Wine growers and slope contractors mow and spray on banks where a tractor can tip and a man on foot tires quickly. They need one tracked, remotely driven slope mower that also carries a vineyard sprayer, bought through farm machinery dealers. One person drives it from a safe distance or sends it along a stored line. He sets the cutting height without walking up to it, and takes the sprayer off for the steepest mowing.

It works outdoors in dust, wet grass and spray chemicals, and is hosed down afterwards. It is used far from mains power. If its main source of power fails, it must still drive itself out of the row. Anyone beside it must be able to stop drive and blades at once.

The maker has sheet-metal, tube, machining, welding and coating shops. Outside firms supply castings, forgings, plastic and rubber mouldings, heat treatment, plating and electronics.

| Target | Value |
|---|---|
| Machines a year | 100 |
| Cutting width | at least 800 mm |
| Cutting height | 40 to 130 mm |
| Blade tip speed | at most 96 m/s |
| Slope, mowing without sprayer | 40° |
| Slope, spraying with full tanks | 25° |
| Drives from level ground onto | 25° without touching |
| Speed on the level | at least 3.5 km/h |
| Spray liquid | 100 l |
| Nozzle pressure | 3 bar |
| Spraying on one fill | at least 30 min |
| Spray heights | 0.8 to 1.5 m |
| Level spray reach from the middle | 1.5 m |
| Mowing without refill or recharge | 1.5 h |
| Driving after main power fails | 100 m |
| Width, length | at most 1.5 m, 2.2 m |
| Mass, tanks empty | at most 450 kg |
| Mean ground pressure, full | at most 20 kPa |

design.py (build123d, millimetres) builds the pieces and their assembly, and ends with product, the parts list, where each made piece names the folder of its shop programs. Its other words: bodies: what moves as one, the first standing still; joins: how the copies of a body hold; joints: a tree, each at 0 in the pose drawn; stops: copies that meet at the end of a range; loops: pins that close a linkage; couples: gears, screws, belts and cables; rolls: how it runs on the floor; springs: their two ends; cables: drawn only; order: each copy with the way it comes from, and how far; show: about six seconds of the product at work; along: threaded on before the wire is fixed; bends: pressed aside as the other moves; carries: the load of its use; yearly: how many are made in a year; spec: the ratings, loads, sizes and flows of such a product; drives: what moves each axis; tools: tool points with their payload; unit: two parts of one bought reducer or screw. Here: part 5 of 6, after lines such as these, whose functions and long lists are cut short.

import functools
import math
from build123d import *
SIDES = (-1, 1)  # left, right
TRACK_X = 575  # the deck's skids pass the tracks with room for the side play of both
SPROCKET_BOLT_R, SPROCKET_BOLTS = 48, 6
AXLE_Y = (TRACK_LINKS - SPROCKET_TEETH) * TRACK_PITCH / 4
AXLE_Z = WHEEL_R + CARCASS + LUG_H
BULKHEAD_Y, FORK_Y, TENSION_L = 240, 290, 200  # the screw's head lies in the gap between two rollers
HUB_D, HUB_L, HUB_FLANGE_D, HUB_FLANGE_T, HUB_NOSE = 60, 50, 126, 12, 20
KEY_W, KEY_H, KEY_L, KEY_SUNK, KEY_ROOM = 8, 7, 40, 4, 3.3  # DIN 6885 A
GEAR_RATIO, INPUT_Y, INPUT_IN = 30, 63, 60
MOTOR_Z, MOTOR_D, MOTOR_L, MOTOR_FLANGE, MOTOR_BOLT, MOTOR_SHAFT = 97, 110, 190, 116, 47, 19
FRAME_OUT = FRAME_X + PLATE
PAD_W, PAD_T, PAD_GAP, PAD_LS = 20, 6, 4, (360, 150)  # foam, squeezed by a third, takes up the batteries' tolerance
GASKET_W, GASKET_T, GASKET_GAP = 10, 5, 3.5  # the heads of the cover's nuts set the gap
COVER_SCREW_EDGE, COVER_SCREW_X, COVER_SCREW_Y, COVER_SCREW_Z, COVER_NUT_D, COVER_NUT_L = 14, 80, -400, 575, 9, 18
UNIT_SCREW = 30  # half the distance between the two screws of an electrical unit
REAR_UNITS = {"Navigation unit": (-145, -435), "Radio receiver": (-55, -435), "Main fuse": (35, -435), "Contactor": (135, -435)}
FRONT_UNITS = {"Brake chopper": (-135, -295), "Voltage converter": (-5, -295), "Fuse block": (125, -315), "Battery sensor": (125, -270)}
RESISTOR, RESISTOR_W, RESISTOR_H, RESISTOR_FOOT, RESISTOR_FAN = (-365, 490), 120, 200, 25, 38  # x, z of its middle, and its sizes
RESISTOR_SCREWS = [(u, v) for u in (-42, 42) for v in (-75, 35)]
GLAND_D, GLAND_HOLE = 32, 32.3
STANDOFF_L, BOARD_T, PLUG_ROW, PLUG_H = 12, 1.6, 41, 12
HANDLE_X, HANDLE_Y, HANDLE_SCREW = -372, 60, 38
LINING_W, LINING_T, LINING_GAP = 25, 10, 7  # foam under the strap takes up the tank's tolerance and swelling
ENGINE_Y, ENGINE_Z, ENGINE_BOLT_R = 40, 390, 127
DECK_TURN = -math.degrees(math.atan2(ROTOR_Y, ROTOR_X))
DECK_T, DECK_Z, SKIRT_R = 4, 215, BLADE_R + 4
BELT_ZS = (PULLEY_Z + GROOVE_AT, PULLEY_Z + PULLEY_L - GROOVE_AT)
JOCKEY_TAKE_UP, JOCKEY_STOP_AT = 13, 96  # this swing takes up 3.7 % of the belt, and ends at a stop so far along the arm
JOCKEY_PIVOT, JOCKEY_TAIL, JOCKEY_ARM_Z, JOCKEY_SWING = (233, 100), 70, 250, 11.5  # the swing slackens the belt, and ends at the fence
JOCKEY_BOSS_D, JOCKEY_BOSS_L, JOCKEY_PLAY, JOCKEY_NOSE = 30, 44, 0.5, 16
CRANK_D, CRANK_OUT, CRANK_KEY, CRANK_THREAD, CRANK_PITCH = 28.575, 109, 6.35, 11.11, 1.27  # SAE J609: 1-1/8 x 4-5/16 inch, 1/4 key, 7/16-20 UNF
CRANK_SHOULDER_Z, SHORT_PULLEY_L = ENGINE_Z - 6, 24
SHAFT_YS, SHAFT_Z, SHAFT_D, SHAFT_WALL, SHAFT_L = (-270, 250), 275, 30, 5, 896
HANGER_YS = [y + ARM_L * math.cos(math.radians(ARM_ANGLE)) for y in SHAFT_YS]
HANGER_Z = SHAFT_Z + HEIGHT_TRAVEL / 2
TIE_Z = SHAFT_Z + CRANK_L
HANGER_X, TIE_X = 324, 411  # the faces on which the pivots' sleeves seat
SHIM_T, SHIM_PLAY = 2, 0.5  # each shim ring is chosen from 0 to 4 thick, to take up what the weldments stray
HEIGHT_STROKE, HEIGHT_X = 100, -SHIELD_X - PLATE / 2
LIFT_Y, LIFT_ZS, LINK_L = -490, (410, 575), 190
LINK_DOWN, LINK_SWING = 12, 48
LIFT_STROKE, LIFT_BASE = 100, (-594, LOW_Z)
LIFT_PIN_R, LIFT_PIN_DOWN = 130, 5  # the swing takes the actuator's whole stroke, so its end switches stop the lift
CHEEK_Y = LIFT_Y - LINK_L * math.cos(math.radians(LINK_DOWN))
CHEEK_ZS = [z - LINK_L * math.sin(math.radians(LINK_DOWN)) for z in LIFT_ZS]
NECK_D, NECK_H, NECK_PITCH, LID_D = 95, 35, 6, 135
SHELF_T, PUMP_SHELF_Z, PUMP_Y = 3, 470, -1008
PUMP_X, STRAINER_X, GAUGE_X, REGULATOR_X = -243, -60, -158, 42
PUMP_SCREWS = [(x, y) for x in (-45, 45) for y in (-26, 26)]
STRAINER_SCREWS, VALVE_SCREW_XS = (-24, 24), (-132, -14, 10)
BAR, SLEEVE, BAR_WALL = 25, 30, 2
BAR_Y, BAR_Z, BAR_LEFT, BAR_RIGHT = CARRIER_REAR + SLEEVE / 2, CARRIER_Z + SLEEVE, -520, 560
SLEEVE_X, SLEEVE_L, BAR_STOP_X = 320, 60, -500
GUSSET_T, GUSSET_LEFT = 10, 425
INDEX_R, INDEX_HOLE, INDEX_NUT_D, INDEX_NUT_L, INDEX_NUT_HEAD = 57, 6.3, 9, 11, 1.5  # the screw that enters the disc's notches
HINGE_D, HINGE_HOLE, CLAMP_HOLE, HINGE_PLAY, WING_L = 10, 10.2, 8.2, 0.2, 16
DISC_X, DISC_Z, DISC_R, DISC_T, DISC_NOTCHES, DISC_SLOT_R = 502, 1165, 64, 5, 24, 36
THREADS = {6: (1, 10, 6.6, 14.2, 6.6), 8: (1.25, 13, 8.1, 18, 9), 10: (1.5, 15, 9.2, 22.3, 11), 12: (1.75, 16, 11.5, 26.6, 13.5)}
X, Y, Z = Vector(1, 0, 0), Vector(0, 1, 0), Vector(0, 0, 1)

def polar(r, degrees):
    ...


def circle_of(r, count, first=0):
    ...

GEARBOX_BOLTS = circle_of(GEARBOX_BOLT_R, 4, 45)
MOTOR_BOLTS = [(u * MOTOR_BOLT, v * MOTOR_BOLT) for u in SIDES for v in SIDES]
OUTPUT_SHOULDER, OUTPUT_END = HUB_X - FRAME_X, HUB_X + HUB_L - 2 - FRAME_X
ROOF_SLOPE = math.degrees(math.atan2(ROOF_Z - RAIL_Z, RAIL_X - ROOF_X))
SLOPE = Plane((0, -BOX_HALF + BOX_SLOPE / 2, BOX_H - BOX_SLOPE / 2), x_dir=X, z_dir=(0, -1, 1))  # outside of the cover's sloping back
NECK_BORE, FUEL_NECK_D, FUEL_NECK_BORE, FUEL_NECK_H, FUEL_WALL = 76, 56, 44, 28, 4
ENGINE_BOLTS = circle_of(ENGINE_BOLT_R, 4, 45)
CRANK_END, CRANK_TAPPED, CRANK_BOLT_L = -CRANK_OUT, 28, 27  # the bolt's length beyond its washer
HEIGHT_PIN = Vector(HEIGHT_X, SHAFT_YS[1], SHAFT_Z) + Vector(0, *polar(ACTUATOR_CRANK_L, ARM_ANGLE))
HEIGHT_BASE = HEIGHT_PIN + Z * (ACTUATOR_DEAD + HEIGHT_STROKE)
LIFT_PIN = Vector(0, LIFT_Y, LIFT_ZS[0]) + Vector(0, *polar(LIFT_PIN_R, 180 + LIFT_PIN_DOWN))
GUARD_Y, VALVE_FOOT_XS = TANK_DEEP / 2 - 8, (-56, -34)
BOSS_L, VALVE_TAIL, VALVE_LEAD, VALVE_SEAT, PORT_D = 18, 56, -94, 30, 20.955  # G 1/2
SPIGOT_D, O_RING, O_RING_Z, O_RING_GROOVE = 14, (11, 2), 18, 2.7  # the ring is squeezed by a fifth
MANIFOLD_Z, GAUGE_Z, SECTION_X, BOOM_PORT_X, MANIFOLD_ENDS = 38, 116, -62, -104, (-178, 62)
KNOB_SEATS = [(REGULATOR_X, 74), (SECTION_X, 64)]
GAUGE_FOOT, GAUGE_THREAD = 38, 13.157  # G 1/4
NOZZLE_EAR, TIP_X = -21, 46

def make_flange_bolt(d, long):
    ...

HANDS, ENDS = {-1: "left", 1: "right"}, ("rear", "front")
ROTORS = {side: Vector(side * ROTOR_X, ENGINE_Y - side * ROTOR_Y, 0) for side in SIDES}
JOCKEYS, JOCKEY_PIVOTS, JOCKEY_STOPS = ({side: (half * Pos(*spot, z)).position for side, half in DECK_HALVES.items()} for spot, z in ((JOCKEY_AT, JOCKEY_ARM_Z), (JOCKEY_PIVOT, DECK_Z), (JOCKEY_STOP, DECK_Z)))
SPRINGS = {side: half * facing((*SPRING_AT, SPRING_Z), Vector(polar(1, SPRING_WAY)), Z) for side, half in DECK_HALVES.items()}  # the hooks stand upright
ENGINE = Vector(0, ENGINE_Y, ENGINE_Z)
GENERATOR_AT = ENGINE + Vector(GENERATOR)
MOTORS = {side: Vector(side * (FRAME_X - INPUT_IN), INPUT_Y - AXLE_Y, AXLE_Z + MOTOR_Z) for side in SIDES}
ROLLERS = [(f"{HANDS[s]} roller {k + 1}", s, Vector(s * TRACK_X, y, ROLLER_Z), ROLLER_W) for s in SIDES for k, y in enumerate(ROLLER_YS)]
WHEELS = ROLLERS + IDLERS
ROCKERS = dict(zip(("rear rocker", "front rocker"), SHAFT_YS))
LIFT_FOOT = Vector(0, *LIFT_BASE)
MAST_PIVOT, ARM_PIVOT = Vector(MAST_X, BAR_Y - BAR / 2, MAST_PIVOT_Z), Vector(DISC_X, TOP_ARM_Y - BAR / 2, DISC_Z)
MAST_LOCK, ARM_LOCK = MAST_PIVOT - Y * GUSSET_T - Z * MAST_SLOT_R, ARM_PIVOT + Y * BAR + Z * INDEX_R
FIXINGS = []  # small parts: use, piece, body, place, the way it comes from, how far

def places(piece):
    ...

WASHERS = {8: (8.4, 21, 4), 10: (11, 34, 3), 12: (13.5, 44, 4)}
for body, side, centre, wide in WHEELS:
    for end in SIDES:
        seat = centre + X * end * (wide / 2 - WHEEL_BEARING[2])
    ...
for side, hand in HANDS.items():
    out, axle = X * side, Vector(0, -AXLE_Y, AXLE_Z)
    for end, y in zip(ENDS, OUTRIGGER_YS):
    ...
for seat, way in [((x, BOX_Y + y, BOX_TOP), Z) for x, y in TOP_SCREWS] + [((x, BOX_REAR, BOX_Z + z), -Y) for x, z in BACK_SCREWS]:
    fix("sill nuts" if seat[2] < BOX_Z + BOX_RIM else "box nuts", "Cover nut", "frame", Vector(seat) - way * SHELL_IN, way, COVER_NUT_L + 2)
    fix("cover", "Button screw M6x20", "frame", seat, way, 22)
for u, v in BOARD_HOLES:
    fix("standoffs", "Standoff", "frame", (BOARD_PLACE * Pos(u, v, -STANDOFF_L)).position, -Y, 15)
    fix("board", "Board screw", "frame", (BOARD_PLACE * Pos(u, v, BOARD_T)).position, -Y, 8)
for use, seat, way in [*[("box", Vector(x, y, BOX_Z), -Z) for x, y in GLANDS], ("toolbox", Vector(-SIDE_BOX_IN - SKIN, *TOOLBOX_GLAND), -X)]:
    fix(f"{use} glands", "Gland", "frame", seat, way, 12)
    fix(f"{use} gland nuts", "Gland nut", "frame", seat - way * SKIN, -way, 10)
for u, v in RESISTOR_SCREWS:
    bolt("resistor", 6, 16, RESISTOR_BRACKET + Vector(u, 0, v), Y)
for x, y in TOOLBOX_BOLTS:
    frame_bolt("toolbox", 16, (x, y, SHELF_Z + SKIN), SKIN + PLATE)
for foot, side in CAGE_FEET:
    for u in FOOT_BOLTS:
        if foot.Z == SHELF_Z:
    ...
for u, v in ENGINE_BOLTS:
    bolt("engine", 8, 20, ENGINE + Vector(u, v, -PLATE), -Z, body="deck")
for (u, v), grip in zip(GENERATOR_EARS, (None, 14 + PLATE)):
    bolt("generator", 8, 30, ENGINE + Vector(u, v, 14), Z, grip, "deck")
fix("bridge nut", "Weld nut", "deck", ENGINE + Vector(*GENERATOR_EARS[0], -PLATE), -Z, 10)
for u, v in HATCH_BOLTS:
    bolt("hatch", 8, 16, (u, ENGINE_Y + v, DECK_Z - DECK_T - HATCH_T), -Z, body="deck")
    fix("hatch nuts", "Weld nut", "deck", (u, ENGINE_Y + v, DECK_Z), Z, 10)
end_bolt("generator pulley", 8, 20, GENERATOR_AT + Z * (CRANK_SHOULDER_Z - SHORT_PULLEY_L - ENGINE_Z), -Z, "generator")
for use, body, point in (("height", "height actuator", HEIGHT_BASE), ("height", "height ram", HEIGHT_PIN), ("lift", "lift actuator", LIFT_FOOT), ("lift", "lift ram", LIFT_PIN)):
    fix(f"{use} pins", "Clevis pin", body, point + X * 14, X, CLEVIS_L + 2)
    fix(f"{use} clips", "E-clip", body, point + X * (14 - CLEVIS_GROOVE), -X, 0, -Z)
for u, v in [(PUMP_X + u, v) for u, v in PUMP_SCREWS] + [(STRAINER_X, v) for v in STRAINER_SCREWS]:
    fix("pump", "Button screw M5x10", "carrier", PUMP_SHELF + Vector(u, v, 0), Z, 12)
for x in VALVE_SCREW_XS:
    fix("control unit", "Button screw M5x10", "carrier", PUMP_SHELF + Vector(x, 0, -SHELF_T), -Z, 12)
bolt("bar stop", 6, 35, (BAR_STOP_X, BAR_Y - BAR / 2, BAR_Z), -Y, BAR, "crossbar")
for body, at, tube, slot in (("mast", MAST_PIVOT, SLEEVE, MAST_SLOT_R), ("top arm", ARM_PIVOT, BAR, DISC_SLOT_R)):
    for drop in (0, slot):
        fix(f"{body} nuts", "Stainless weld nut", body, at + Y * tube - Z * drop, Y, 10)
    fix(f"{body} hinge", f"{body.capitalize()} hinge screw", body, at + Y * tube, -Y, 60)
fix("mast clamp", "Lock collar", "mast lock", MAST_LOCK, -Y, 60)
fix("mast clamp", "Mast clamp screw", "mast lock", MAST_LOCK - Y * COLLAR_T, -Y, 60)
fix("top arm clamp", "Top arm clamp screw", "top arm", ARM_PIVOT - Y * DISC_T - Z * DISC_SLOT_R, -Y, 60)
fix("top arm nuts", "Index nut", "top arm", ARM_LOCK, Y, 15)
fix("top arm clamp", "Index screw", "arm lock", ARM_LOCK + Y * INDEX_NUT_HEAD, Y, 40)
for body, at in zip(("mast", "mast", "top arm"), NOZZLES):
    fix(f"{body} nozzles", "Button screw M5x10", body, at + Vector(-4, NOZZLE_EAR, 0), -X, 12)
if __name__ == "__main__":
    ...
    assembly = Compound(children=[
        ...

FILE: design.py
        *[place * make_flange_bolt(10, 70) for place in places("Bolt M10x70")],  # Bolt M10x70
        *[place * make_flange_bolt(10, 80) for place in places("Bolt M10x80")],  # Bolt M10x80
        *[place * make_flange_bolt(12, 25) for place in places("Bolt M12x25")],  # Bolt M12x25
        *[place * make_flange_bolt(12, 30) for place in places("Bolt M12x30")],  # Bolt M12x30
    ])


# ---------------------------------------------------------------- product

STEEL, STAINLESS, TURNED = "mild steel S235", "stainless steel 304", "steel C45"
BLUE, NAVY, BLACK, GREY, ZINC, WHITE = "#1c4494 paint", "#1b2438 paint", "black paint", "#bcc1c8 paint", "zinc steel", "#e9eef0 plastic"


def made(material, finish, *names, **more):
    return {name: {"folder": name.lower().replace(" ", "_"), "material": material, "finish": finish, **more} for name in names}


def bought(what, material, finish, grams, *threads, **more):
    return {"bought": what, "material": material, "finish": finish, "grams": round(grams, 1), **({"threads": list(threads)} if threads else {}), **more}


def thread(d, start, end, male=False, pitch=None):
    start, end = [(0, 0, p) if isinstance(p, (int, float)) else p for p in (start, end)]
    return {"male": male, "d": d, "pitch": pitch or {5: 0.8, **{k: row[0] for k, row in THREADS.items()}}[d], "from": list(start), "to": list(end)}


def tapped(d, points, low, high):
    return [thread(d, (x, y, low), (x, y, high)) for x, y in points]


def gearbox_threads(side):
    return [thread(8, (0, u, v), (-18 * side, u, v)) for u, v in GEARBOX_BOLTS] + tapped(8, [(side * (u - INPUT_IN), v + INPUT_Y) for u, v in MOTOR_BOLTS], MOTOR_Z, MOTOR_Z - 16)


def copies(piece, *numbers):
    return [f"{piece}-{n}" for n in numbers]


def numbered(fixings):
    seen = {}
    for use, piece, body, _, way, travel in fixings:
        seen[piece] = seen.get(piece, 0) + 1
        yield use, f"{piece}-{seen[piece]}", body, way, travel


SMALL_PARTS = list(numbered(FIXINGS))


def used(use, piece=""):
    return [copy for what, copy, *_ in SMALL_PARTS if what == use and copy.startswith(piece)]


def put(names, way=None, travel=60):
    return {"put": [names] if isinstance(names, str) else names, **({"from": list(way), "travel": travel} if way else {})}


def along(names, *moves):
    return {**put(names), "path": [list(move) for move in moves]}


def fit(*uses, via=()):
    """The steps that put in the small parts of those uses: sleeves, washers, screws, then nuts. via: further moves on their way out."""
    steps = {}
    for use, copy, _, way, travel in SMALL_PARTS:
        if use in uses:
            rank = 3 if copy.startswith("Nut") else 0 if copy.startswith(("Pivot sleeve", "Index nut")) else 1 if copy.startswith(("Washer", "Pivot shim")) else 2
            steps.setdefault((rank, tuple(round(v, 4) for v in way), travel), []).append(copy)
    return [along(names, Vector(way) * travel, *via) if via else put(names, way, travel) for (_, way, travel), names in sorted(steps.items())]


def group(name, *steps):
    return {"group": name, "steps": list(steps)}


def hinge(name, on, at, axis, **more):
    return {"name": name, "type": "hinge", "on": on, "moves": name, "at": list(at), "axis": list(axis), **more}


def loop(first, second, at):
    return {"between": [first, second], "at": list(at), "axis": list(X)}


def joined(how, first, *others):
    return [[first, other, how] for other in others]


UNIT_THREADS = tapped(5, [(s * UNIT_SCREW, 0) for s in SIDES], 0, 11)
GEARBOX = "hypoid gearbox reducer, size 063, 30 to 1, 200 N m, efficiency 0.9, oil filled, output flange with taper bearings and double-lip seal"
MOTOR = "brushless motor 48 V 2000 W 3000 rpm, 6.4 N m, peak 9 N m, IP65, with Hall sensors and spring-applied brake 8 N m, 12 V 25 W, with latching hand release"
PETROL = "petrol motor, air-cooled vertical-shaft V-twin engine 690 cc, 13 kW at 3600 rpm, electric start with start relay, fuel pump, 12 V run relay, shaft 1-1/8 x 4-5/16 inch"
CLUTCH = "electric blade clutch with brake 12 V 48 W, bore 1-1/8 inch, slotted field tab, double A pulley of 118"
DYNAMO = "generator 48 V 3000 W with rectifier and regulator that limits the battery's current by its sensor"
HEIGHT_UNIT, LIFT_UNIT = (f"electric linear actuator 12 V, 6000 N, 5 mm/s, stroke {stroke}, with potentiometer" for stroke in (HEIGHT_STROKE, LIFT_STROKE))
STOP_BUTTON = "emergency stop switch IP67 for a 22 mm hole, with yellow collar, twist to reset, two NC contacts"
ISOLATOR_SWITCH, GNSS, OUTLET = "two-pole battery isolator 48 V 150 A with key", "GNSS and 2.4 GHz antenna, through-hole M16", "four-pole power socket 12 V 20 A, IP67, with plug"
VALVES = "sprayer control unit 0 to 6 bar with regulator, gauge and 12 V section valve, M5 inserts"
NOZZLE = "nozzle holder for 18 mm pipe with O-ring, captive nut, anti-drip valve and ISO 02 cone tip, 0.8 l/min at 3 bar"
GLAND = "cable gland M32 x 1.5 with multi-hole insert, breathing membrane and locknut, nylon, IP68"
BALL_VALVE = "three-way ball valve with self-returning actuator 12 V 3 W, IP67"
JOCKEY = "flat idler pulley 100 x 20 with sealed ball bearing, bore 10"

PIECES = {
    **made(STEEL, NAVY, "Left side plate", "Right side plate", "Upper cross tube", "Lower cross tube", "Box bearer", "Tank bearer", "Tank stop", "Lift lug", "Height lug", "Battery tray"),
    **made(STEEL, NAVY, "Drive rib", "Upright rib", "Corner gusset", "Heat shield", "Resistor bracket", "Bumper"),
    **made(STEEL, BLUE, "Cage rail", "Side hoop", "Roof hoop", "Cage brace", "Cage foot"),
    **made(STEEL, BLACK, "Track beam", "Bulkhead", "Outrigger", "Idler fork", "Battery clamp", "Fuel strap", "Deck plate", "Deck skirt", "Deck skid", "Deck rail", "Engine bridge"),
    **made(STEEL, BLACK, "Left belt fence", "Right belt fence", "Left belt guard", "Right belt guard", "Deck hatch", "Clutch pin", "Jockey arm", "Jockey boss", "Spring lug"),
    **made("spring steel", ZINC, "Jockey spring"),
    **made("structural steel S355", BLACK, "Height shaft"),
    **made(STEEL, BLACK, "Height arm", "Height crank", "Actuator crank", "Tie rod", "Lift arm", "Top link", "Torque tube", "Lift lever"),
    **made(STEEL, ZINC, "Left lift post", "Right lift post", "Carrier cheek", "Front rail", "Rear rail", "Tank cradle", "Valve guard", "Pump shelf", "Bar sleeve", "Flap strip"),
    **made(STEEL, ZINC, "Axle spacer", "Spindle spacer", "Short jockey post", "Long jockey post", "Jockey stop"),
    **made(TURNED, BLACK, "Roller"),
    **made("ductile iron", BLACK, "Idler"),
    **made(TURNED, ZINC, "Spindle pulley", "Crank pulley", "Generator pulley"),
    **made(TURNED, BLACK, "Sprocket hub", threads=tapped(10, circle_of(SPROCKET_BOLT_R, SPROCKET_BOLTS), HUB_L - HUB_NOSE, HUB_L - HUB_NOSE - HUB_FLANGE_T)),
    **made(TURNED, ZINC, "Roller axle", "Idler axle", "Shaft stud", "Spindle", "Pivot sleeve", "Jockey sleeve"),
    **made("alloy steel 42CrMo4", BLACK, "Sprocket", "Blade"),
    **made("aluminium 6061-T6", "aluminium", "Spindle housing"),
    **made("aluminium 5052-H32", GREY, "Control box", "Box shell", "Control cover", "Toolbox", "Toolbox lid"),
    **made(STAINLESS, "stainless steel", "Crossbar", "Mast gusset", "Mast socket", "Mast post", "Index disc", "Top arm", "Pipe bracket", "Wet pipe", "Top pipe", "Lock collar"),
    **made("rubber NR", "black rubber", "Debris flap"),
    **made("HDPE", WHITE, "Rear tank", "Front tank"),
    **made("HDPE", "#a9aeb8 plastic", "Fuel tank"),
    **made("FR4", "green", "Control board"),
    "Track": bought("rubber track 180 x 60 x 40 with steel links and cords", "rubber", "black rubber", 19000),
    "Left gearbox": bought(GEARBOX, "aluminium", BLACK, 4300, *gearbox_threads(-1)),
    "Right gearbox": bought(GEARBOX, "aluminium", BLACK, 4300, *gearbox_threads(1)),
    "Gearbox output": bought(GEARBOX, "steel", "steel", 3200, thread(12, OUTPUT_END, OUTPUT_END - 26)),
    "Gearbox input": bought(GEARBOX, "steel", "steel", 700),
    "Motor stator": bought(MOTOR, "aluminium", BLACK, 5800),
    "Motor rotor": bought(MOTOR, "steel", "steel", 2700),
    "Motor brake": bought(MOTOR, "steel", BLACK, 1650),
    "Engine block": bought(PETROL, "aluminium", "aluminium", 30000, *tapped(8, ENGINE_BOLTS, 0, 20)),
    "Engine shroud": bought(PETROL, "PP", "#c8202c plastic", 1800),
    "Fan grille": bought(PETROL, "PP", "black plastic", 300),
    "Silencer": bought(PETROL, "steel", "blackened steel", 3500),
    "Starter": bought(PETROL, "steel", BLACK, 2900),
    "Crankshaft": bought(PETROL, "steel", "steel", 9500, thread(CRANK_THREAD, CRANK_END, CRANK_END + CRANK_TAPPED, pitch=CRANK_PITCH)),
    "Crank bolt": bought("hex bolt 7/16-20 UNF x 1-1/4 inch, grade 8, with captive heavy washer", "steel, class 10.9", ZINC, 90, thread(CRANK_THREAD, 0, -CRANK_BOLT_L, True, CRANK_PITCH)),
    "Crank key": bought("square key 1/4 x 3-1/2 inch", "steel C45", "bright steel", 28),
    "Clutch rotor": bought(CLUTCH, "steel", ZINC, 3300),
    "Clutch field": bought(CLUTCH, "steel", BLACK, 1700),
    "Generator stator": bought(DYNAMO, "aluminium", "aluminium", 5200),
    "Generator rotor": bought(DYNAMO, "steel", "steel", 2800, thread(8, CRANK_SHOULDER_Z - ENGINE_Z - SHORT_PULLEY_L + 2, CRANK_SHOULDER_Z - ENGINE_Z - SHORT_PULLEY_L + 22)),
    "Cutter belt": bought("mower V-belt A34 with aramid cords, 13 x 8, inside length 864", "rubber", "black rubber", 94),
    "Generator belt": bought("cogged V-belt AX34, 13 x 8, inside length 864", "rubber", "black rubber", 94),
    "Jockey pulley": bought(JOCKEY, "steel", ZINC, 340),
    "Jockey hub": bought(JOCKEY, "steel", "steel", 60),
    "Height actuator": bought(HEIGHT_UNIT, "aluminium and zinc", "aluminium", 1360),
    "Height ram": bought(HEIGHT_UNIT, "stainless steel", "chrome", 470),
    "Lift actuator": bought(LIFT_UNIT, "aluminium and zinc", "aluminium", 1360),
    "Lift ram": bought(LIFT_UNIT, "stainless steel", "chrome", 470),
    "Battery": bought("sealed lead battery 12 V 20 Ah, M5 terminals", "ABS", "dark grey plastic", 6200),
    **{f"{name} battery pad": bought(f"self-adhesive EPDM foam strip {PAD_W} x {PAD_T} x {long}", "foam", "black rubber", 0.018 * long) for name, long in zip(("Long", "Short"), PAD_LS)},
    "Strap lining": bought(f"self-adhesive NBR foam strip {LINING_W} x {LINING_T} x 750", "foam", "black rubber", 28),
    "Box gasket": bought(f"self-adhesive closed-cell EPDM foam gasket {GASKET_W} x {GASKET_T}, joined to a frame", "foam", "black rubber", 13),
    "Motor drive": bought("brushless motor drive 48 V 50 A, peak 70 A, battery current limited to 45 A, regenerative, with enable input, speed pulses and a ready contact that opens on any fault or loss of supply, IP65", "aluminium", "black anodised aluminium", 800, *UNIT_THREADS),
    "Battery sensor": bought("battery current sensor 150 A with temperature probe, for the generator's regulator, M5 inserts", "PA6", "black plastic", 110, *UNIT_THREADS),
    "Brake chopper": bought("brake chopper 48 V 60 A, opens at 57 V, with fan output and 0 to 5 V bus monitor, M5 inserts", "aluminium", "black anodised aluminium", 260, *UNIT_THREADS),
    "Brake resistor": bought("fan-cooled brake resistor 1.2 ohm, 2500 W continuous, double-walled duct, 48 V fan IP68 of 220 m3/h, with thermal switch", STAINLESS, "stainless steel", 2900,
                             *[thread(6, (x, RESISTOR_W / 2 + RESISTOR_FOOT, z), (x, RESISTOR_W / 2 + RESISTOR_FOOT - 14, z)) for x, z in RESISTOR_SCREWS]),
    "Contactor": bought("main contactor 48 V 150 A with precharge, coil 12 V 8 W, sealed, M5 inserts", "PA6", "black plastic", 420, *UNIT_THREADS),
    "Main fuse": bought("two-way holder with a common stud and MEGA fuses 58 V 125 A and 80 A, M5 inserts", "PA6", "red plastic", 160, *UNIT_THREADS),
    "Fuse block": bought("two-way fuse block 58 V with 15 A and 30 A fuses, M5 inserts", "PA6", "black plastic", 80, *UNIT_THREADS),
    "Voltage converter": bought("DC converter 48 V to 13.8 V 30 A, common minus, IP67", "aluminium", "aluminium", 620, *UNIT_THREADS),
    "Radio receiver": bought("radio receiver 2.4 GHz 5 V with safety relay, IP65, M5 inserts", "ABS", "black plastic", 70, *UNIT_THREADS),
    "Navigation unit": bought("RTK satellite navigation unit with gyro, 5 V 2 W, IP65", "aluminium", "aluminium", 190, *UNIT_THREADS),
    "Isolator": bought(ISOLATOR_SWITCH, "PA6", "red plastic", 130, thread(22, 0, 14, True, 1.5)),
    "Isolator nut": bought(ISOLATOR_SWITCH, "PA6", "black plastic", 4, thread(22, 0, 5, pitch=1.5)),
    "Stop button body": bought(STOP_BUTTON, "PA6", "yellow plastic", 42, thread(22, -13, 0, True, 1.5)),
    "Stop button head": bought(STOP_BUTTON, "PA6", "red plastic", 14),
    "Stop button nut": bought(STOP_BUTTON, "PA6", "grey plastic", 4, thread(22, 0, 5, pitch=1.5)),
    "Antenna": bought(GNSS, "ASA", "#d5d6e2 plastic", 180, thread(16, -16, 0, True, 1.5)),
    "Antenna nut": bought(GNSS, "brass", "nickel", 8, thread(16, 0, 5, pitch=1.5)),
    "Power socket": bought(OUTLET, "PA6", "black plastic", 70, thread(22, -16, 0, True, 1.5)),
    "Power socket nut": bought(OUTLET, "PA6", "black plastic", 4, thread(22, 0, 5, pitch=1.5)),
    "Gland": bought(GLAND, "PA6", "black plastic", 32, thread(GLAND_D, 0, -9, True, 1.5)),
    "Gland nut": bought(GLAND, "PA6", "black plastic", 5.5, thread(GLAND_D, 0, 7, pitch=1.5)),
    "Grommet": bought("rubber grommet for a 12 mm hole, bore 6, 6 mm panel", "rubber", "black rubber", 1.5),
    "Handle": bought("bridge handle, 76 between M5 inserts", "PA6", "black plastic", 35, *tapped(5, [(s * HANDLE_SCREW, 0) for s in SIDES], 0, 11)),
    "Tank neck": bought("spin-weld filler neck, buttress thread 95", "HDPE", WHITE, 60, thread(NECK_D, NECK_H - 28, NECK_H, True, NECK_PITCH)),
    "Fuel neck": bought("spin-weld fuel filler neck, thread 56", "HDPE", "#a9aeb8 plastic", 26, thread(FUEL_NECK_D, FUEL_NECK_H - 22, FUEL_NECK_H, True, 4)),
    "Tank lid": bought("vented tank lid 135, buttress thread 95", "PP", "#26222c plastic", 190, thread(NECK_D, -24, 0, pitch=NECK_PITCH)),
    "Fuel cap": bought("vented fuel cap, thread 56", "PA6", "black plastic", 45, thread(FUEL_NECK_D, -18, 0, pitch=4)),
    "Tank elbow": bought("spin-weld elbow for 10 mm hose, with dip tube 340", "HDPE", WHITE, 45),
    "Return elbow": bought("spin-weld elbow for 10 mm hose, with dip tube 240", "HDPE", WHITE, 36),
    "Sump elbow": bought("spin-weld elbow for 10 mm hose", "HDPE", WHITE, 14),
    "Fuel pickup": bought("spin-weld fuel dip tube with screen, for 6 mm hose", "HDPE", "black plastic", 35),
    "Outlet boss": bought("spin-weld boss G 1/2", "HDPE", WHITE, 14, thread(PORT_D, -BOSS_L, -2, pitch=1.814)),
    "Return boss": bought("spin-weld boss G 1/2 with dip tube", "HDPE", WHITE, 45, thread(PORT_D, -BOSS_L, -2, pitch=1.814)),
    "Drain plug": bought("screw plug G 1/2 with EPDM seal", "PP", "black plastic", 8, thread(PORT_D, 0, -12, True, 1.814)),
    "Tank valve": bought(f"{BALL_VALVE}, three 10 mm hose tails, foot with M5 inserts", "PP", "#3a3550 plastic", 320,
                         *[thread(5, (x, -GUARD_Y - SHELF_T, 0), (x, 11 - GUARD_Y - SHELF_T, 0)) for x in VALVE_FOOT_XS]),
    "Return valve": bought(f"{BALL_VALVE}, two 10 mm hose tails and a G 1/2 port", "PP", "#3a3550 plastic", 290, thread(PORT_D, VALVE_SEAT, VALVE_SEAT + 12, True, 1.814)),
    "Level switch": bought("capacitive level switch G 1/2 with EPDM seal, 12 V 1 A, closes after 3 s dry, IP68", "PP", "black plastic", 35, thread(PORT_D, 0, -12, True, 1.814)),
    "Hose coupling": bought("drip-free quick coupling with 10 mm hose tails and a snap clip for 30 mm tube", "PP", WHITE, 45),
    "Pump seal": {"bought": f"ORING {O_RING[0]}x{O_RING[1]}", "material": "rubber FKM"},
    "Rear strap": bought("lashing strap 22 x 2500 with cam buckle", "polyester webbing", "black fabric", 120, flexible=True),
    "Front strap": bought("lashing strap 22 x 2500 with cam buckle", "polyester webbing", "black fabric", 120, flexible=True),
    "Pump": bought("diaphragm pump 12 V 90 W, 11 l/min, 4 bar, continuous duty, M5 inserts in its foot", "PP", "#20262a plastic", 2300, *tapped(5, PUMP_SCREWS, 0, -11)),
    "Strainer": bought("suction strainer 50 mesh that shuts when its bowl is off, 10 mm hose tails, M5 inserts", "PP", "#b4bda6 plastic", 260, *tapped(5, [(0, v) for v in STRAINER_SCREWS], 0, -11)),
    "Control unit": bought(VALVES, "PP", "#8e99a3 plastic", 520, *tapped(5, [(x, 0) for x in VALVE_SCREW_XS], 0, 11), *[thread(12, (x, 0, z), (x, 0, z + 12), True) for x, z in KNOB_SEATS],
                           thread(GAUGE_THREAD, (GAUGE_X, 0, GAUGE_Z - GAUGE_FOOT), (GAUGE_X, 0, GAUGE_Z - GAUGE_FOOT - 12), pitch=1.337)),
    "Regulator knob": bought(VALVES, "PP", "black plastic", 40, thread(12, 0, 14)),
    "Section valve": bought(VALVES, "PP", "black plastic", 140, thread(12, 0, 14)),
    "Gauge": bought(VALVES, "stainless steel", "white paint", 160, thread(GAUGE_THREAD, (0, -GAUGE_FOOT, 0), (0, -GAUGE_FOOT - 10, 0), True, 1.337)),
    "Nozzle body": bought(NOZZLE, "PP", "black plastic", 45, thread(5, (0.6, NOZZLE_EAR, 0), (7, NOZZLE_EAR, 0))),
    "Nozzle tip": bought(NOZZLE, "acetal", "#e8e06a plastic", 3),
    "Hose tail": bought("crimped press fitting for 18 mm pipe, with 8 mm hose tail", "stainless steel", "stainless steel", 40),
    "Pipe cap": bought("crimped press end cap for 18 mm pipe", "stainless steel", "stainless steel", 35),
    "Tube plug": bought("ribbed end plug for 25 x 25 x 2 tube", "polyethylene", "light grey plastic", 3.7),
    "Wheel bearing outer": bought("ball bearing 6204-2RS, 20 x 47 x 14", "bearing steel", "steel", 74),
    "Wheel bearing inner": bought("ball bearing 6204-2RS, 20 x 47 x 14", "bearing steel", "steel", 32),
    "Spindle bearing outer": bought("ball bearing 6206-2RS C3, 30 x 62 x 16", "bearing steel", "steel", 140),
    "Spindle bearing inner": bought("ball bearing 6206-2RS C3, 30 x 62 x 16", "bearing steel", "steel", 60),
    "Key": bought(f"round-ended shaft key 8 x 7 x {KEY_L} to DIN 6885", "steel C45", "bright steel", 16.8),
    "Pivot bush": bought("flanged plain bush 16 x 18 x 7, flange 24, plastic", "filled pa6 with solid lubricant", "dark grey plastic", 0.9),
    "Shaft bush": bought("flanged plain bush 20 x 23 x 21.5, flange 30, plastic", "filled pa6 with solid lubricant", "dark grey plastic", 3.8),
    "Pivot shim": bought(f"shim ring 16 x 22 x {SHIM_T}, steel, DIN 988", "steel strip, cold rolled", "steel", 2.8),
    "Shaft shim": bought(f"shim ring 20 x 28 x {SHIM_T}, steel, DIN 988", "steel strip, cold rolled", "steel", 4.7),
    "Clevis pin": bought("grooved clevis pin 10 x 33, zinc-plated", "free-cutting steel", ZINC, 25),
    "E-clip": {"bought": "DIN6799 8"},
    "Clinch nut": {"bought": "CLINCH M6"},
    "Standoff": {"bought": f"STANDOFF M3x{STANDOFF_L}"},
    "Weld nut": bought("hexagon weld nut DIN 929 M8", "mild steel S235", ZINC, 6, thread(8, 0, 6.5)),
    "Square nut": bought("square weld nut DIN 928 M10", "mild steel S235", BLACK, 13, thread(10, 0, 8)),
    "Cover nut": bought("closed-end blind rivet nut M6 with sealed spacer head 3.5, sheet 0.5-3", "aluminium", "aluminium", 2.7, thread(6, -3, 2 - COVER_NUT_L)),
    "Rivet nut": bought("blind rivet nut M8, knurled, flush head, for 1 to 3 mm", "mild steel", ZINC, 5.3, thread(8, 0, 8)),
    "Index nut": bought("blind rivet nut M6, flat head, sheet 0.5-3, stainless", STAINLESS, "stainless steel", 4, thread(6, 6.5 - INDEX_NUT_L, -INDEX_NUT_L)),
    "Outrigger nut": bought("hexagon weld nut DIN 929 M12", "mild steel S235", BLACK, 14, thread(12, 0, 10)),
    "Lid knob": bought("star knob 32, stud M6 x 12", "PA6", "light grey plastic", 14, thread(6, 0, -12, True)),
    "Stainless weld nut": bought("square weld nut DIN 928 M8, A2", STAINLESS, "stainless steel", 7, thread(8, 0, 6.5)),
    **{name: bought(f"stainless shoulder screw 10 x {long}, M8, to ISO 7379", STAINLESS, "stainless steel", 36, thread(8, 0, -13, True)) for name, long in (("Mast hinge screw", GUSSET_T + SLEEVE), ("Top arm hinge screw", DISC_T + BAR))},

    **{name: bought(f"stainless wing screw M8 x {long}", STAINLESS, "stainless steel", 19 + 0.35 * long, thread(8, 0, -long, True)) for name, long in (("Wing screw", WING_L), ("Mast clamp screw", 50), ("Top arm clamp screw", 40))},
    "Index screw": bought("stainless wing screw M6 x 30", STAINLESS, "stainless steel", 16, thread(6, 0, -30, True)),
    "Tension screw": {"bought": f"ISO4017 M16x{TENSION_L}"},
    "Tension nut": {"bought": "ISO4032 M16"},
    "Cap screw M8x25": {"bought": "ISO4762 M8x25"},
    "Button screw M6x10": {"bought": "ISO7380 M6x10"},
    "Button screw M6x20": {"bought": "ISO7380 M6x20"},
    "Button screw M5x10": {"bought": "ISO7380 M5x10"},
    "Board screw": {"bought": "ISO4762 M3x6"},
    **{f"Washer M{d}": bought(f"large washer {bore} x {wide} x {thick}", "steel", ZINC, 0.006 * (wide**2 - bore**2) * thick) for d, (bore, wide, thick) in WASHERS.items()},
    **{f"Nut M{d}": bought(f"serrated flange nut M{d}, class 8, zinc plated, DIN 6923", "steel, class 8", ZINC, 0.014 * d**3, thread(d, 0, d)) for d in THREADS},
    **{f"Bolt M{d}x{long}": bought(f"hex flange bolt M{d} x {long}, class 8.8, zinc plated, DIN 6921", "steel, class 8.8", ZINC, 0.0055 * d * d * (long + 3 * d), thread(d, 0, -long, True))
       for d, long in sorted({tuple(map(int, piece[6:].split("x"))) for _, piece, *_ in FIXINGS if piece.startswith("Bolt")})},
}

ENGINE_PARTS = ["Engine block-1", "Engine shroud-1", "Fan grille-1", "Silencer-1", "Starter-1"]
VALVE_PARTS = ["Control unit-1", "Regulator knob-1", "Section valve-1", "Gauge-1"]
JOCKEY_POST_COPIES = ["Short jockey post-1", "Long jockey post-1"]
BODIES = {
    "frame": ["Left side plate-1"],
    "deck": ["Deck plate-1", "Deck hatch-1", "Engine bridge-1", "Clutch pin-1", "Grommet-1", *ENGINE_PARTS, "Clutch field-1", "Generator stator-1", "Generator belt-1",
             *[f"{hand} belt {piece}-1" for hand in ("Left", "Right") for piece in ("fence", "guard")],
             *[f"{piece}-{n}" for piece in ("Deck skirt", "Deck skid", "Jockey stop", "Debris flap", "Flap strip", "Deck rail", "Spindle housing", "Cutter belt", "Jockey sleeve", "Spring lug", "Jockey spring") for n in (1, 2)]],
    "crankshaft": ["Crankshaft-1", "Crank key-1", "Crank pulley-1", "Clutch rotor-1", "Crank bolt-1"],
    "generator": ["Generator rotor-1", "Generator pulley-1"],
    "rear rocker": ["Height shaft-1", *copies("Height arm", 1, 2), *copies("Height crank", 1, 2)],
    "front rocker": ["Height shaft-2", *copies("Height arm", 3, 4), *copies("Height crank", 3, 4), "Actuator crank-1"],
    "height actuator": ["Height actuator-1"],
    "height ram": ["Height ram-1"],
    "lift arms": ["Torque tube-1", *copies("Lift arm", 1, 2), "Lift lever-1"],
    "lift actuator": ["Lift actuator-1"],
    "lift ram": ["Lift ram-1"],
    "carrier": [*copies("Carrier cheek", 1, 2), "Front rail-1", "Rear rail-1", *copies("Tank cradle", 1, 2), "Valve guard-1", "Pump shelf-1", *copies("Bar sleeve", 1, 2),
                "Rear tank-1", "Tank neck-1", "Tank lid-1", "Return boss-1", "Sump elbow-1", "Outlet boss-1", "Level switch-1", "Tank valve-1", "Return valve-1", "Rear strap-1", "Pump-1", "Pump seal-1", "Strainer-1", *VALVE_PARTS],
    "crossbar": ["Crossbar-1", "Mast gusset-1", *copies("Tube plug", 1, 2)],
    "mast": ["Mast post-1", "Mast socket-1", "Index disc-1", "Wet pipe-1", "Tube plug-3", *[f"{piece}-{n}" for piece in ("Pipe bracket", "Nozzle body", "Nozzle tip", "Hose tail") for n in (1, 2)]],
    "top arm": ["Top arm-1", "Top pipe-1", "Pipe cap-1", "Tube plug-4", "Pipe bracket-3", "Nozzle body-3", "Nozzle tip-3", "Hose tail-3"],
    **{body: [f"Roller-{k + 1}"] for k, (body, *_) in enumerate(ROLLERS)},
}
for n, hand in enumerate(HANDS.values(), 1):
    BODIES |= {
        f"{hand} sprocket": [f"Sprocket-{n}", f"Sprocket hub-{n}", f"Gearbox output-{n}", f"Key-{n}"],
        f"{hand} rotor": [f"Motor rotor-{n}", f"Gearbox input-{n}"],
        f"{hand} idler": [f"Idler-{n}"],
        f"{hand} blade": [f"Spindle-{n}", f"Spindle spacer-{n}", f"Spindle pulley-{n}", f"Blade-{n}", f"Key-{n + 2}"],
        f"{hand} jockey arm": [f"Jockey arm-{n}", f"Jockey boss-{n}", JOCKEY_POST_COPIES[n - 1], f"Jockey hub-{n}"],
        f"{hand} jockey": [f"Jockey pulley-{n}"],
        f"{hand} tie rod": [f"Tie rod-{n}"],
        f"{hand} top link": [f"Top link-{n}"],
    }
for _, copy, body, _, _ in SMALL_PARTS:
    BODIES.setdefault(body, []).append(copy)

WHEEL_COPIES = [*zip(copies("Roller", *range(1, 7)), copies("Roller axle", *range(1, 7))), *zip(copies("Idler", 1, 2), copies("Idler axle", 1, 2))]
CROSS_COPIES = [*copies("Upper cross tube", 1, 2), *copies("Lower cross tube", 1, 2)]
# Steel is MAG welded, stainless and aluminium TIG welded, and the tanks' fittings are spin-welded.
# Every screw that a tool turns gets thread lock, which also seals those that pass the control box's walls.
# Rivet nuts are upset behind their wall (crimp), clinch nuts and standoffs are clinched (press), and straps are buckled (tie)
JOINS = [
    *joined("weld", "Left side plate-1", *CROSS_COPIES), *joined("weld", "Right side plate-1", *CROSS_COPIES, *copies("Tank stop", 3, 4, 5)),
    *joined("weld", "Upper cross tube-1", *copies("Box bearer", 1, 2), "Battery tray-1"), *joined("weld", "Upper cross tube-2", *copies("Tank bearer", 1, 2), "Heat shield-1", "Height lug-1"),
    ["Height lug-1", "Heat shield-1", "weld"], ["Corner gusset-2", "Resistor bracket-1", "weld"], *[[f"Deck skirt-{n}", f"Deck skid-{k}", "weld"] for n in (1, 2) for k in (1, 2)], ["Cage rail-1", "Hose coupling-1", "snap"],
    *joined("weld", "Lower cross tube-1", "Lift lug-1", "Battery tray-1"), *joined("weld", "Battery tray-1", *used("battery clamp weld nuts")),
    *joined("weld", "Deck plate-1", *copies("Deck skirt", 1, 2), *copies("Deck rail", 1, 2), "Engine bridge-1", *copies("Spring lug", 1, 2), *used("hatch nuts"), *used("jockey nuts")),
    ["Deck skirt-1", "Deck skirt-2", "weld"], *joined("weld", "Engine bridge-1", "Clutch pin-1", *used("bridge nut")), ["Engine bridge-1", "Grommet-1", "snap"],
    *joined("weld", "Bumper-1", "Upper cross tube-2", *copies("Tank stop", 1, 2, 6, 7)), ["Mast clamp screw-1", "Lock collar-1", "weld"],
    *joined("weld", "Height shaft-1", *BODIES["rear rocker"][1:5]), *joined("weld", "Height shaft-2", *BODIES["front rocker"][1:6]),
    *joined("weld", "Torque tube-1", *copies("Lift arm", 1, 2), "Lift lever-1"),
    *joined("weld", "Front rail-1", *copies("Carrier cheek", 1, 2), *copies("Tank cradle", 1, 2)),
    *joined("weld", "Rear rail-1", *copies("Carrier cheek", 1, 2), *copies("Tank cradle", 1, 2), *copies("Bar sleeve", 1, 2), "Pump shelf-1"),
    *joined("weld", "Valve guard-1", *copies("Tank cradle", 1, 2)), ["Crossbar-1", "Mast gusset-1", "weld"],
    *joined("weld", "Mast socket-1", "Pipe bracket-1", *used("mast nuts")), *joined("weld", "Top arm-1", *used("top arm nuts", "Stainless")), ["Top arm-1", "Index nut-1", "crimp"],
    *joined("weld", "Mast post-1", "Index disc-1", *copies("Pipe bracket", 1, 2)), *joined("weld", "Wet pipe-1", *copies("Pipe bracket", 1, 2)),
    *joined("weld", "Pipe bracket-3", "Top arm-1", "Top pipe-1"),
    *joined("weld", "Rear tank-1", "Tank neck-1", "Return boss-1", "Sump elbow-1", "Outlet boss-1"), *joined("weld", "Front tank-1", "Tank neck-2", "Tank elbow-1", "Return elbow-1", "Outlet boss-2"),
    *joined("weld", "Fuel tank-1", "Fuel neck-1", "Fuel pickup-1"), ["Fuel strap-1", "Strap lining-1", "glue"],
    ["Battery clamp-1", "Long battery pad-1", "glue"], *joined("glue", "Battery tray-1", "Long battery pad-2", *copies("Short battery pad", 1, 2)),
    ["Rear strap-1", "Rear tank-1", "tie"], *joined("rests", "Rear tank-1", *copies("Tank cradle", 1, 2)),
    *joined("clamp", "Wet pipe-1", *copies("Nozzle body", 1, 2)), ["Top pipe-1", "Nozzle body-3", "clamp"],
    *joined("crimp", "Wet pipe-1", *copies("Hose tail", 1, 2)), *joined("crimp", "Top pipe-1", "Hose tail-3", "Pipe cap-1"),
    *joined("press", "Crossbar-1", *copies("Tube plug", 1, 2)), ["Mast post-1", "Tube plug-3", "press"], ["Top arm-1", "Tube plug-4", "press"],
    ["Control box-1", "Box shell-1", "weld"], ["Box shell-1", "Box gasket-1", "glue"], *joined("crimp", "Box shell-1", *used("box nuts")), *joined("crimp", "Control box-1", *used("sill nuts")),
    *joined("press", "Box shell-1", *used("standoffs")), *joined("press", "Toolbox-1", *used("toolbox nuts")),
]
for (body, *_), (wheel, _) in zip(WHEELS, WHEEL_COPIES):
    for end in SIDES:
        JOINS.append([wheel, *used(f"{body} bearing {end}", "Wheel bearing outer"), "press"])  # the inner ring slides on, and the axle's bolt clamps it
for n, (hand, rocker) in enumerate(zip(HANDS.values(), ROCKERS), 1):
    pair = (2 * n - 1, 2 * n)
    JOINS += [
        [f"Tank bearer-{n}", f"Tank stop-{n}", "weld"], [f"Bar sleeve-{n}", used("sleeve nuts")[n - 1], "weld"], *joined("crimp", f"Box bearer-{n}", *copies("Rivet nut", *pair)),
        *joined("weld", f"{hand.capitalize()} side plate-1", *used(("toolbox", "fuel strap")[n - 1] + " weld nuts"), *[used(f"{end} hoops weld nuts")[k - 1] for end in ENDS for k in pair]),
        *joined("crimp", f"Upper cross tube-{n}", *used(f"{ENDS[n - 1]} rivet nuts")),
        *joined("weld", f"Track beam-{n}", f"Bulkhead-{n}", *copies("Outrigger", *pair)), [f"Bulkhead-{n}", f"Tension nut-{2 * n}", "weld"],
        *[join for k, end in zip(pair, ENDS) for join in joined("weld", f"Outrigger-{k}", *used(f"{hand} {end} outrigger"))],
        *joined("weld", f"{hand.capitalize()} side plate-1", *copies("Upright rib", n, n + 2), *copies("Drive rib", *pair)),
        *[join for k, tube in zip(pair, ("Lower", "Upper")) for join in joined("weld", f"Corner gusset-{k}", f"{hand.capitalize()} side plate-1", f"{tube} cross tube-2", f"Upright rib-{n + 2}")],
        *joined("weld", f"{hand.capitalize()} belt fence-1", "Deck plate-1", "Engine bridge-1"), *joined("press", f"{hand.capitalize()} belt fence-1", *used(f"{hand} fence nuts")),
        *joined("weld", f"Deck rail-{n}", *[used(f"{name} hanger nuts")[n - 1] for name in ROCKERS]),
        [f"Jockey boss-{n}", f"Jockey arm-{n}", "weld"], *joined("press", f"Jockey boss-{n}", *used(f"{hand} jockey arm bushes")),
        *joined("weld", f"Cage rail-{n}", *copies("Side hoop", *pair), *copies("Roof hoop", 1, 2), "Cage brace-1", *copies("Cage foot", *pair)),
        *[[f"Side hoop-{k}", f"Cage foot-{k + 4}", "weld"] for k in pair],
        [f"Front strap-{n}", "Front tank-1", "tie"],
        *joined("press", f"Height shaft-{n}", *used(f"{rocker} bushes")),
        *[[f"Height arm-{k}", bush, "press"] for k, bush in zip(pair, used(f"{rocker} hanger bush"))],
        *joined("press", f"Tie rod-{n}", *used(f"{hand} tie bush")),
        *joined("press", f"Top link-{n}", *used(f"{hand} link root bush"), *used(f"{hand} link tip bush")),
        *joined("press", f"Lift arm-{n}", used("arm root bush")[n - 1], used("arm tip bush")[n - 1]),
        *[[part, *used(f"{hand} blade bearing {end}", f"Spindle bearing {ring}"), "press"] for end in SIDES for part, ring in ((f"Spindle housing-{n}", "outer"), (f"Spindle-{n}", "inner"))],
    ]

LIFT_HIGH = Vector(0, LIFT_Y, LIFT_ZS[0]) + Vector(0, *polar(LIFT_PIN_R, 180 + LIFT_PIN_DOWN - LINK_SWING))
HEIGHT_RANGE = [0, HEIGHT_STROKE]
LIFT_RANGE = [0, round((LIFT_HIGH - LIFT_FOOT).length - (LIFT_PIN - LIFT_FOOT).length, 1)]
BAR_RANGE = [SLEEVE_X + SLEEVE_L / 2 - GUSSET_LEFT, -BAR_STOP_X - THREADS[6][3] / 2 - SLEEVE_X - SLEEVE_L / 2]
MAST_RANGE, ARM_RANGE = [0, 90], [0, 90]
MAST_FREE, ARM_FREE = 4 * 360, 5 * 360  # the turns that undo the two locks
MAST_OFF, ARM_OFF = 7 * 360, 25 * 360  # and those that take their screws right out
JOINTS = [
    *[hinge(f"{hand} sprocket", "frame", (s * TRACK_X, -AXLE_Y, AXLE_Z), X) for s, hand in HANDS.items()],
    *[hinge(f"{hand} rotor", "frame", MOTORS[s], Z) for s, hand in HANDS.items()],
    *[hinge(body, "frame", centre, X) for body, _, centre, _ in WHEELS],
    hinge("height actuator", "frame", HEIGHT_BASE, X),
    {"name": "cutting height", "type": "slide", "on": "height actuator", "moves": "height ram", "at": list(HEIGHT_PIN), "axis": list(-Z), "range": HEIGHT_RANGE},
    *[hinge(rocker, "frame", (0, y, SHAFT_Z), X) for rocker, y in ROCKERS.items()],
    hinge("deck", "rear rocker", (0, HANGER_YS[0], HANGER_Z), X),
    *[hinge(f"{hand} tie rod", "rear rocker", (s * TIE_X, SHAFT_YS[0], TIE_Z), X) for s, hand in HANDS.items()],
    hinge("crankshaft", "deck", ENGINE, -Z),
    # The settings that bolts lock (the idlers, the generator's swing) are slots and no joints
    hinge("generator", "deck", GENERATOR_AT, -Z),
    *[hinge(f"{hand} blade", "deck", ROTORS[s] + Z * DECK_Z, -Z) for s, hand in HANDS.items()],
    *[hinge(f"{hand} jockey arm", "deck", JOCKEY_PIVOTS[s] + Z * JOCKEY_BOSS_L / 2, -Z, range=[-JOCKEY_TAKE_UP, JOCKEY_SWING]) for s, hand in HANDS.items()],
    *[hinge(f"{hand} jockey", f"{hand} jockey arm", JOCKEYS[s] + Z * (z - JOCKEY_ARM_Z), Z) for (s, hand), z in zip(HANDS.items(), BELT_ZS)],
    hinge("lift actuator", "frame", LIFT_FOOT, X),
    {"name": "lift", "type": "slide", "on": "lift actuator", "moves": "lift ram", "at": list(LIFT_PIN), "axis": list((LIFT_PIN - LIFT_FOOT).normalized()), "range": LIFT_RANGE},
    hinge("lift arms", "frame", (0, LIFT_Y, LIFT_ZS[0]), X),
    *[hinge(f"{hand} top link", "frame", (s * FRAME_OUT, LIFT_Y, LIFT_ZS[1]), X) for s, hand in HANDS.items()],
    hinge("carrier", "lift arms", (0, CHEEK_Y, CHEEK_ZS[0]), X),
    {"name": "crossbar", "type": "slide", "on": "carrier", "moves": "crossbar", "at": [0, BAR_Y, BAR_Z], "axis": list(X), "range": BAR_RANGE, "holds_by": ["Wing screw-2", "Crossbar-1"]},
    hinge("mast", "crossbar", MAST_PIVOT, Y, range=MAST_RANGE, after={"mast lock": MAST_FREE}, holds_by=["Lock collar-1", "Mast gusset-1"]),
    hinge("top arm", "mast", ARM_PIVOT, Y, range=ARM_RANGE, after={"arm lock": ARM_FREE}, holds_by=["Index screw-1", "Index disc-1"]),
    hinge("mast lock", "mast", MAST_LOCK, -Y, type="screw", pitch=THREADS[8][0], range=[0, MAST_OFF], comes_out=True),
    hinge("arm lock", "top arm", ARM_LOCK, Y, type="screw", pitch=THREADS[6][0], range=[0, ARM_OFF], comes_out=True),
]


def wheel_steps(body, wheel, axle):
    return group(body, put(wheel), put(used(f"{body} bearing -1"), -X, 30), put(axle, X, 110), put(used(f"{body} bearing 1"), X, 30), *fit(f"{body} spacers"))


def beam_steps(n, side):
    hand = HANDS[side]
    return group(f"{hand} beam", put(f"Track beam-{n}"), put(f"Bulkhead-{n}", -Z, 120),
                 *[step for k, use in enumerate((f"{hand} {end} outrigger" for end in ENDS), 2 * n - 1) for step in (group(use, put(f"Outrigger-{k}"), *fit(use)), put(f"@{use}", X * -side))],
                 put(copies("Tension nut", 2 * n - 1, 2 * n), -Z, 110), along(f"Tension screw-{n}", Y * -70, Z * -110), put(f"Idler fork-{n}", -Z, 110),
                 put(f"@{hand} idler", Y, 170), *[put(f"@{hand} roller {k}", -Z, 100) for k in (1, 2, 3)], *fit(f"{hand} axles"))


def spindle_steps(n, side):
    blade = f"{HANDS[side]} blade"
    return group(blade, put(f"Spindle housing-{n}"), put(used(f"{blade} bearing -1"), -Z, 30), put(f"Spindle-{n}", -Z, 140), put(f"Spindle spacer-{n}", Z, 120),
                 put(used(f"{blade} bearing 1"), Z, 75), put(f"Key-{n + 2}", X, 40))


def jockey_steps(n, side):
    arm = f"{HANDS[side]} jockey arm"
    return group(arm, put(f"Jockey boss-{n}"), put(f"Jockey arm-{n}", Z), *fit(f"{arm} bushes"), put(JOCKEY_POST_COPIES[n - 1], Z),
                 put([f"Jockey hub-{n}", f"Jockey pulley-{n}"], Z), *fit(arm), put(f"Jockey sleeve-{n}", Z))


def spring_step(side, tilt, *moves):
    """The spring goes in tilted, is hooked in its lug under the bridge, and is stretched to the arm."""
    return {**along(f"Jockey spring-{1 + (side > 0)}", *moves), "turn": {"at": list(SPRINGS[side].position), "axis": list(Plane(SPRINGS[side]).y_dir), "angle": tilt}}


def rocker_steps(n, rocker):
    ends = list(zip((2 * n - 1, 2 * n), (-X, X)))
    return group(rocker, put(f"Height shaft-{n}"), *[put("Actuator crank-1", -X, 200)] * (n == 2), *[put(f"Height arm-{k}", way, 140) for k, way in ends],
                 *[put(f"Height crank-{k}", way) for k, way in ends], *fit(f"{rocker} bushes", f"{rocker} hanger bush"), *fit(f"{rocker} shims"), *fit(f"{rocker} hanger shims"), *[put(f"Shaft stud-{k}", way, 40) for k, way in ends])


def wound(names, how="wound"):
    return {**put(names), "in_place": how}


SLOPE_WAY = SLOPE.z_dir
ORDER = [
    put("Left side plate-1"), put(CROSS_COPIES, X), put("Right side plate-1", X), put("Lift lug-1", -Y),
    put(copies("Box bearer", 1, 2), Z), put(copies("Tank bearer", 1, 2), Y, 80), put(copies("Tank stop", 1, 2), Y), put("Bumper-1", Y, 350),
    put([*copies("Tank stop", *range(3, 8)), "Heat shield-1"], Z, 90), put("Height lug-1", Z),
    put(copies("Drive rib", 1, 2), -X), put(copies("Drive rib", 3, 4), X), put(copies("Upright rib", *range(1, 5)), Z, 330), put(copies("Corner gusset", 1, 3), -Z, 80), put(copies("Corner gusset", 2, 4), Z), put("Resistor bracket-1", Z),
    *[step for use in ("toolbox", "fuel strap", "rear hoops", "front hoops") for step in fit(f"{use} weld nuts")],
    group("battery tray", put("Battery tray-1"), *fit("battery clamp weld nuts")), along("@battery tray", Y * 10, Z * -280), *fit("box rivet nuts", "rear rivet nuts", "front rivet nuts"),
    *[wheel_steps(body, *pair) for (body, *_), pair in zip(WHEELS, WHEEL_COPIES)],
    *[beam_steps(n, side) for n, side in enumerate(SIDES, 1)],
    along(["Left gearbox-1", "Gearbox output-1", "Gearbox input-1"], X * 127, Z * -200), along(["Right gearbox-1", "Gearbox output-2", "Gearbox input-2"], X * -127, Z * -200), *fit("gearboxes"),
    *[put([f"Motor stator-{n}", f"Motor rotor-{n}", f"Motor brake-{n}"], Z, 200) for n in (1, 2)], *fit("motors"),
    put(copies("Key", 1, 2), Y, 10), put("Sprocket hub-1", -X), put("Sprocket hub-2", X), *fit("hubs"), put("Sprocket-1", -X), put("Sprocket-2", X), *fit("sprockets"),
    along("@left beam", Y * 40, X * -200), along("@right beam", Y * 40, X * 200), *fit("beams"),
    along("Long battery pad-2", Y * -10, Z * 30, Y * -240), *[along(f"Short battery pad-{n}", X * -10 * side, Z * 30, Y * -240) for n, side in enumerate(SIDES, 1)],
    *[along(f"Battery-{n}", Z * 26, Y * -240) for n in range(1, 6)],
    group("battery clamp", put("Battery clamp-1"), put("Long battery pad-1", -Z)), along("@battery clamp", Z * 10, Y * 160, Z * 200), *fit("battery clamp", via=(Y * 160, Z * 200)),
    group("cage", put("Cage rail-1"), put(copies("Side hoop", 1, 2), -X), put([*copies("Roof hoop", 1, 2), "Cage brace-1"], X.rotate(Axis.Y, -ROOF_SLOPE / 2)),
          put("Cage rail-2", X.rotate(Axis.Y, ROOF_SLOPE / 2)), put(copies("Side hoop", 3, 4), X), put(copies("Cage foot", *range(1, 9)), -Z)),
    *[rocker_steps(n, rocker) for n, rocker in enumerate(ROCKERS, 1)],
    along("@rear rocker", Z * -90, Y * 130, Z * -200), put("@front rocker", -Z, 400), *fit("studs"), along(["Height actuator-1", "Height ram-1"], Y * -60, Z * 400),
    *fit("height pins", via=(Y * -90, Z * 400)), along(used("height clips"), Z * -16, X * -12, Y * -100),
    *[steps(n, side) for steps in (spindle_steps, jockey_steps) for n, side in enumerate(SIDES, 1)],
    group("engine bridge", put("Engine bridge-1"), put("Clutch pin-1", -Z), *fit("bridge nut")),
    *[group(f"{hand} fence", put(f"{hand.capitalize()} belt fence-1"), *fit(f"{hand} fence nuts")) for hand in HANDS.values()],
    group("deck", put("Deck plate-1"), put("Deck skirt-1", -Z), put("Deck skirt-2", -Z), put(copies("Deck skid", 1, 2), -Z), put([*copies("Deck rail", 1, 2), *copies("Spring lug", 1, 2)], Z),
          *fit("hatch nuts", "jockey nuts", *[f"{rocker} hanger nuts" for rocker in ROCKERS]), put(["@left fence"], Z, 200), put(["@right fence"], Z, 200), put("@engine bridge", Z, 200), put("Grommet-1", Z, 20),
          *[{**along(f"@{hand} jockey arm", Vector(-3 * side, 0, 2), Z * 115, Y * -25 * side, Z * 100), "turn": {"at": list(JOCKEY_PIVOTS[side]), "axis": list(Z), "angle": 73}} for side, hand in HANDS.items()],
          *fit("jockey pivots"), spring_step(-1, 15, Z * 60, Y * 130, Z * 35, X * -85, Z * 200), spring_step(1, 50, Z * 5, X * 70, Z * 250),
          *[along(f"Jockey stop-{n}", X * 10 * side, Z * 200) for n, side in enumerate(SIDES, 1)], *fit("jockey stops"),
          put(["@left blade"], Z, 260), put(["@right blade"], Z, 260), *fit("housings"),
          *[step for n, side in enumerate(SIDES, 1) for step in (*[put(f"{piece}-{n}", -Y.rotate(Axis.Z, DECK_TURN) * side) for piece in ("Debris flap", "Flap strip")], *fit(f"{HANDS[side]} flap"))],
          *[along(f"Spindle pulley-{n}", Z * 52, Y * 5 * side, Z * 120) for n, side in enumerate(SIDES, 1)], *fit("left blade pulley", "right blade pulley")),
    put("@deck", -Z, 400), *fit(*[f"{rocker} hanger" for rocker in ROCKERS]),
    *[group(f"{hand} tie rod", put(f"Tie rod-{n}"), *fit(f"{hand} tie bush"), *fit(f"{hand} tie shims")) for n, hand in enumerate(HANDS.values(), 1)],
    *[step for side, hand in HANDS.items() for step in (along(f"@{hand} tie rod", Z * -32, Y * 800), *[put(used(f"{hand} tie", piece), X * side, 150) for piece in ("Pivot sleeve", "Pivot shim", "Bolt")],
                                                       *[along(nut, X * x * side, Y * y, Z * 300) for nut, x, y in zip(used(f"{hand} tie", "Nut"), (-20, -13), (-10, 30))])],
    group("engine", put([*ENGINE_PARTS, "Crankshaft-1"]), put("Crank key-1", X, 20)), put("@engine", Z, 200), put(used("engine"), -Z, 300), put("Crank pulley-1", -Z, 250),
    group("generator", put(["Generator stator-1", "Generator rotor-1"]), put("Generator pulley-1", -Z), *fit("generator pulley")),
    along("@generator", Z * 60, X * -12, Z * 300), put(used("generator", "Bolt"), Z, 32), along(used("generator", "Nut"), Z * -14, Y * 90, Z * 300),
    wound("Generator belt-1"),  # endless, and laid round crank pulley and clutch pin with the generator swung in
    put(["Clutch rotor-1", "Clutch field-1"], -Z, 250), put("Crank bolt-1", -Z, 200),
    wound(copies("Cutter belt", 1, 2)),  # endless, and slipped under the clutch and down between pulley and fence, with the jockeys levered back
    put("Deck hatch-1", -Z, 100), *fit("hatch"), *[along(f"Blade-{n}", Z * -5, X * -12 * side, Z * -60) for n, side in enumerate(SIDES, 1)], *fit("blades"),
    along("Left belt guard-1", Z * 25, X * -170, Z * 300), along("Right belt guard-1", Z * 25, Y * -400, Z * 300), *fit("guards"),
    put("Brake resistor-1", Z, 300), *fit("resistor"),
    group("box shell", put("Box shell-1"), put(used("standoffs"), Y, 15)),
    group("control box", put("Control box-1"), put("@box shell", Z, 280), *fit("box nuts", "sill nuts"), *fit("box glands"), *fit("box gland nuts"),
          *[along(f"{name}-1", Z * 45, Y * -70, Z * 250) for name in FRONT_UNITS], put([f"{name}-1" for name in REAR_UNITS], Z, 300), *fit("units"),
          *[along(f"Motor drive-{n}", X * -40 * side, Z * 250) for n, side in enumerate(SIDES, 1)], *fit("drives"),
          put("Control board-1", -Y, 300), *fit("board"), along("Isolator-1", X * -70, Z * 120), put("Isolator nut-1", X), put("Box gasket-1", SLOPE_WAY)),
    put("@control box", Z, 350), *fit("control box"),
    group("cover", put("Control cover-1"), put([*copies("Stop button body", 1, 2), *copies("Stop button head", 1, 2)], SLOPE_WAY), put(copies("Stop button nut", 1, 2), -SLOPE_WAY), put("Antenna-1", Z), put("Antenna nut-1", -Z)),
    put("@cover", SLOPE_WAY, 100), *fit("cover"),
    group("toolbox", put("Toolbox-1"), *fit("toolbox nuts"), *fit("toolbox glands"), *fit("toolbox gland nuts"), put("Power socket-1", -Y), put("Power socket nut-1", Y, 30)),
    put("@toolbox", Z, 350), *fit("toolbox"),
    group("toolbox lid", put("Toolbox lid-1"), put("Handle-1", Z), *fit("handle")), put("@toolbox lid", -X, 200), *fit("toolbox lid"),
    group("fuel tank", put("Fuel tank-1"), put("Fuel pickup-1", Z, 230), put("Fuel neck-1", Z), put("Fuel cap-1", Z)), put("@fuel tank", Z, 350),
    group("fuel strap", put("Fuel strap-1"), put("Strap lining-1", -Z, 250)), put("@fuel strap", Z, 350), *fit("fuel strap"),
    put("@cage", Z, 400), *fit("rails"), *fit("rear hoops", via=(Y * -28, Z * 400)), *fit("front hoops", via=(Y * 28, Z * 400)), put("Hose coupling-1", (Z - X).normalized()),
    put("Left lift post-1", Z, 150), put("Right lift post-1", Z, 150), *fit("posts"),
    group("lift arms", put("Torque tube-1"), put("Lift lever-1", X, 470), put("Lift arm-1", -X), put("Lift arm-2", X), *fit("arm root bush", "arm tip bush")),
    put("@lift arms", -Y, 120), *fit("arm root"),
    put(["Lift actuator-1", "Lift ram-1"], -Y, 120), *fit("lift pins"), put(used("lift clips"), -Z, 20),
    *[group(f"{hand} link", put(f"Top link-{n}"), *fit(f"{hand} link root bush", f"{hand} link tip bush")) for n, hand in enumerate(HANDS.values(), 1)],
    put(["@left link"], -Y, 120), put(["@right link"], -Y, 120), *fit("left link root", "right link root"),
    group("rear tank", put("Rear tank-1"), put("Return boss-1", Z, 280), put(["Sump elbow-1", "Outlet boss-1"], -Z), put("Tank neck-1", Z),
          put("Level switch-1", -Z), put("Return valve-1", Z), put("Tank lid-1", Z)),
    group("carrier", put("Carrier cheek-1"), put(["Front rail-1", "Rear rail-1"], X), put("Carrier cheek-2", X), put(copies("Tank cradle", 1, 2), -Z, 300), put("Valve guard-1", -Z),
          put("Pump shelf-1", -Y), put(copies("Bar sleeve", 1, 2), Z), *fit("sleeve nuts"), put("@rear tank", Z, 350), put("Tank valve-1", Y, 150), *fit("suction valve"), wound("Rear strap-1", "tied"),
          put(VALVE_PARTS, Z), *fit("control unit"), group("pump", put("Pump-1"), wound("Pump seal-1", "opened")), put(["@pump"], -Z, 100), put("Strainer-1", -Z, 100), *fit("pump")),
    put("@carrier", -Y, 150), *fit("arm tip", "left link tip", "right link tip"),
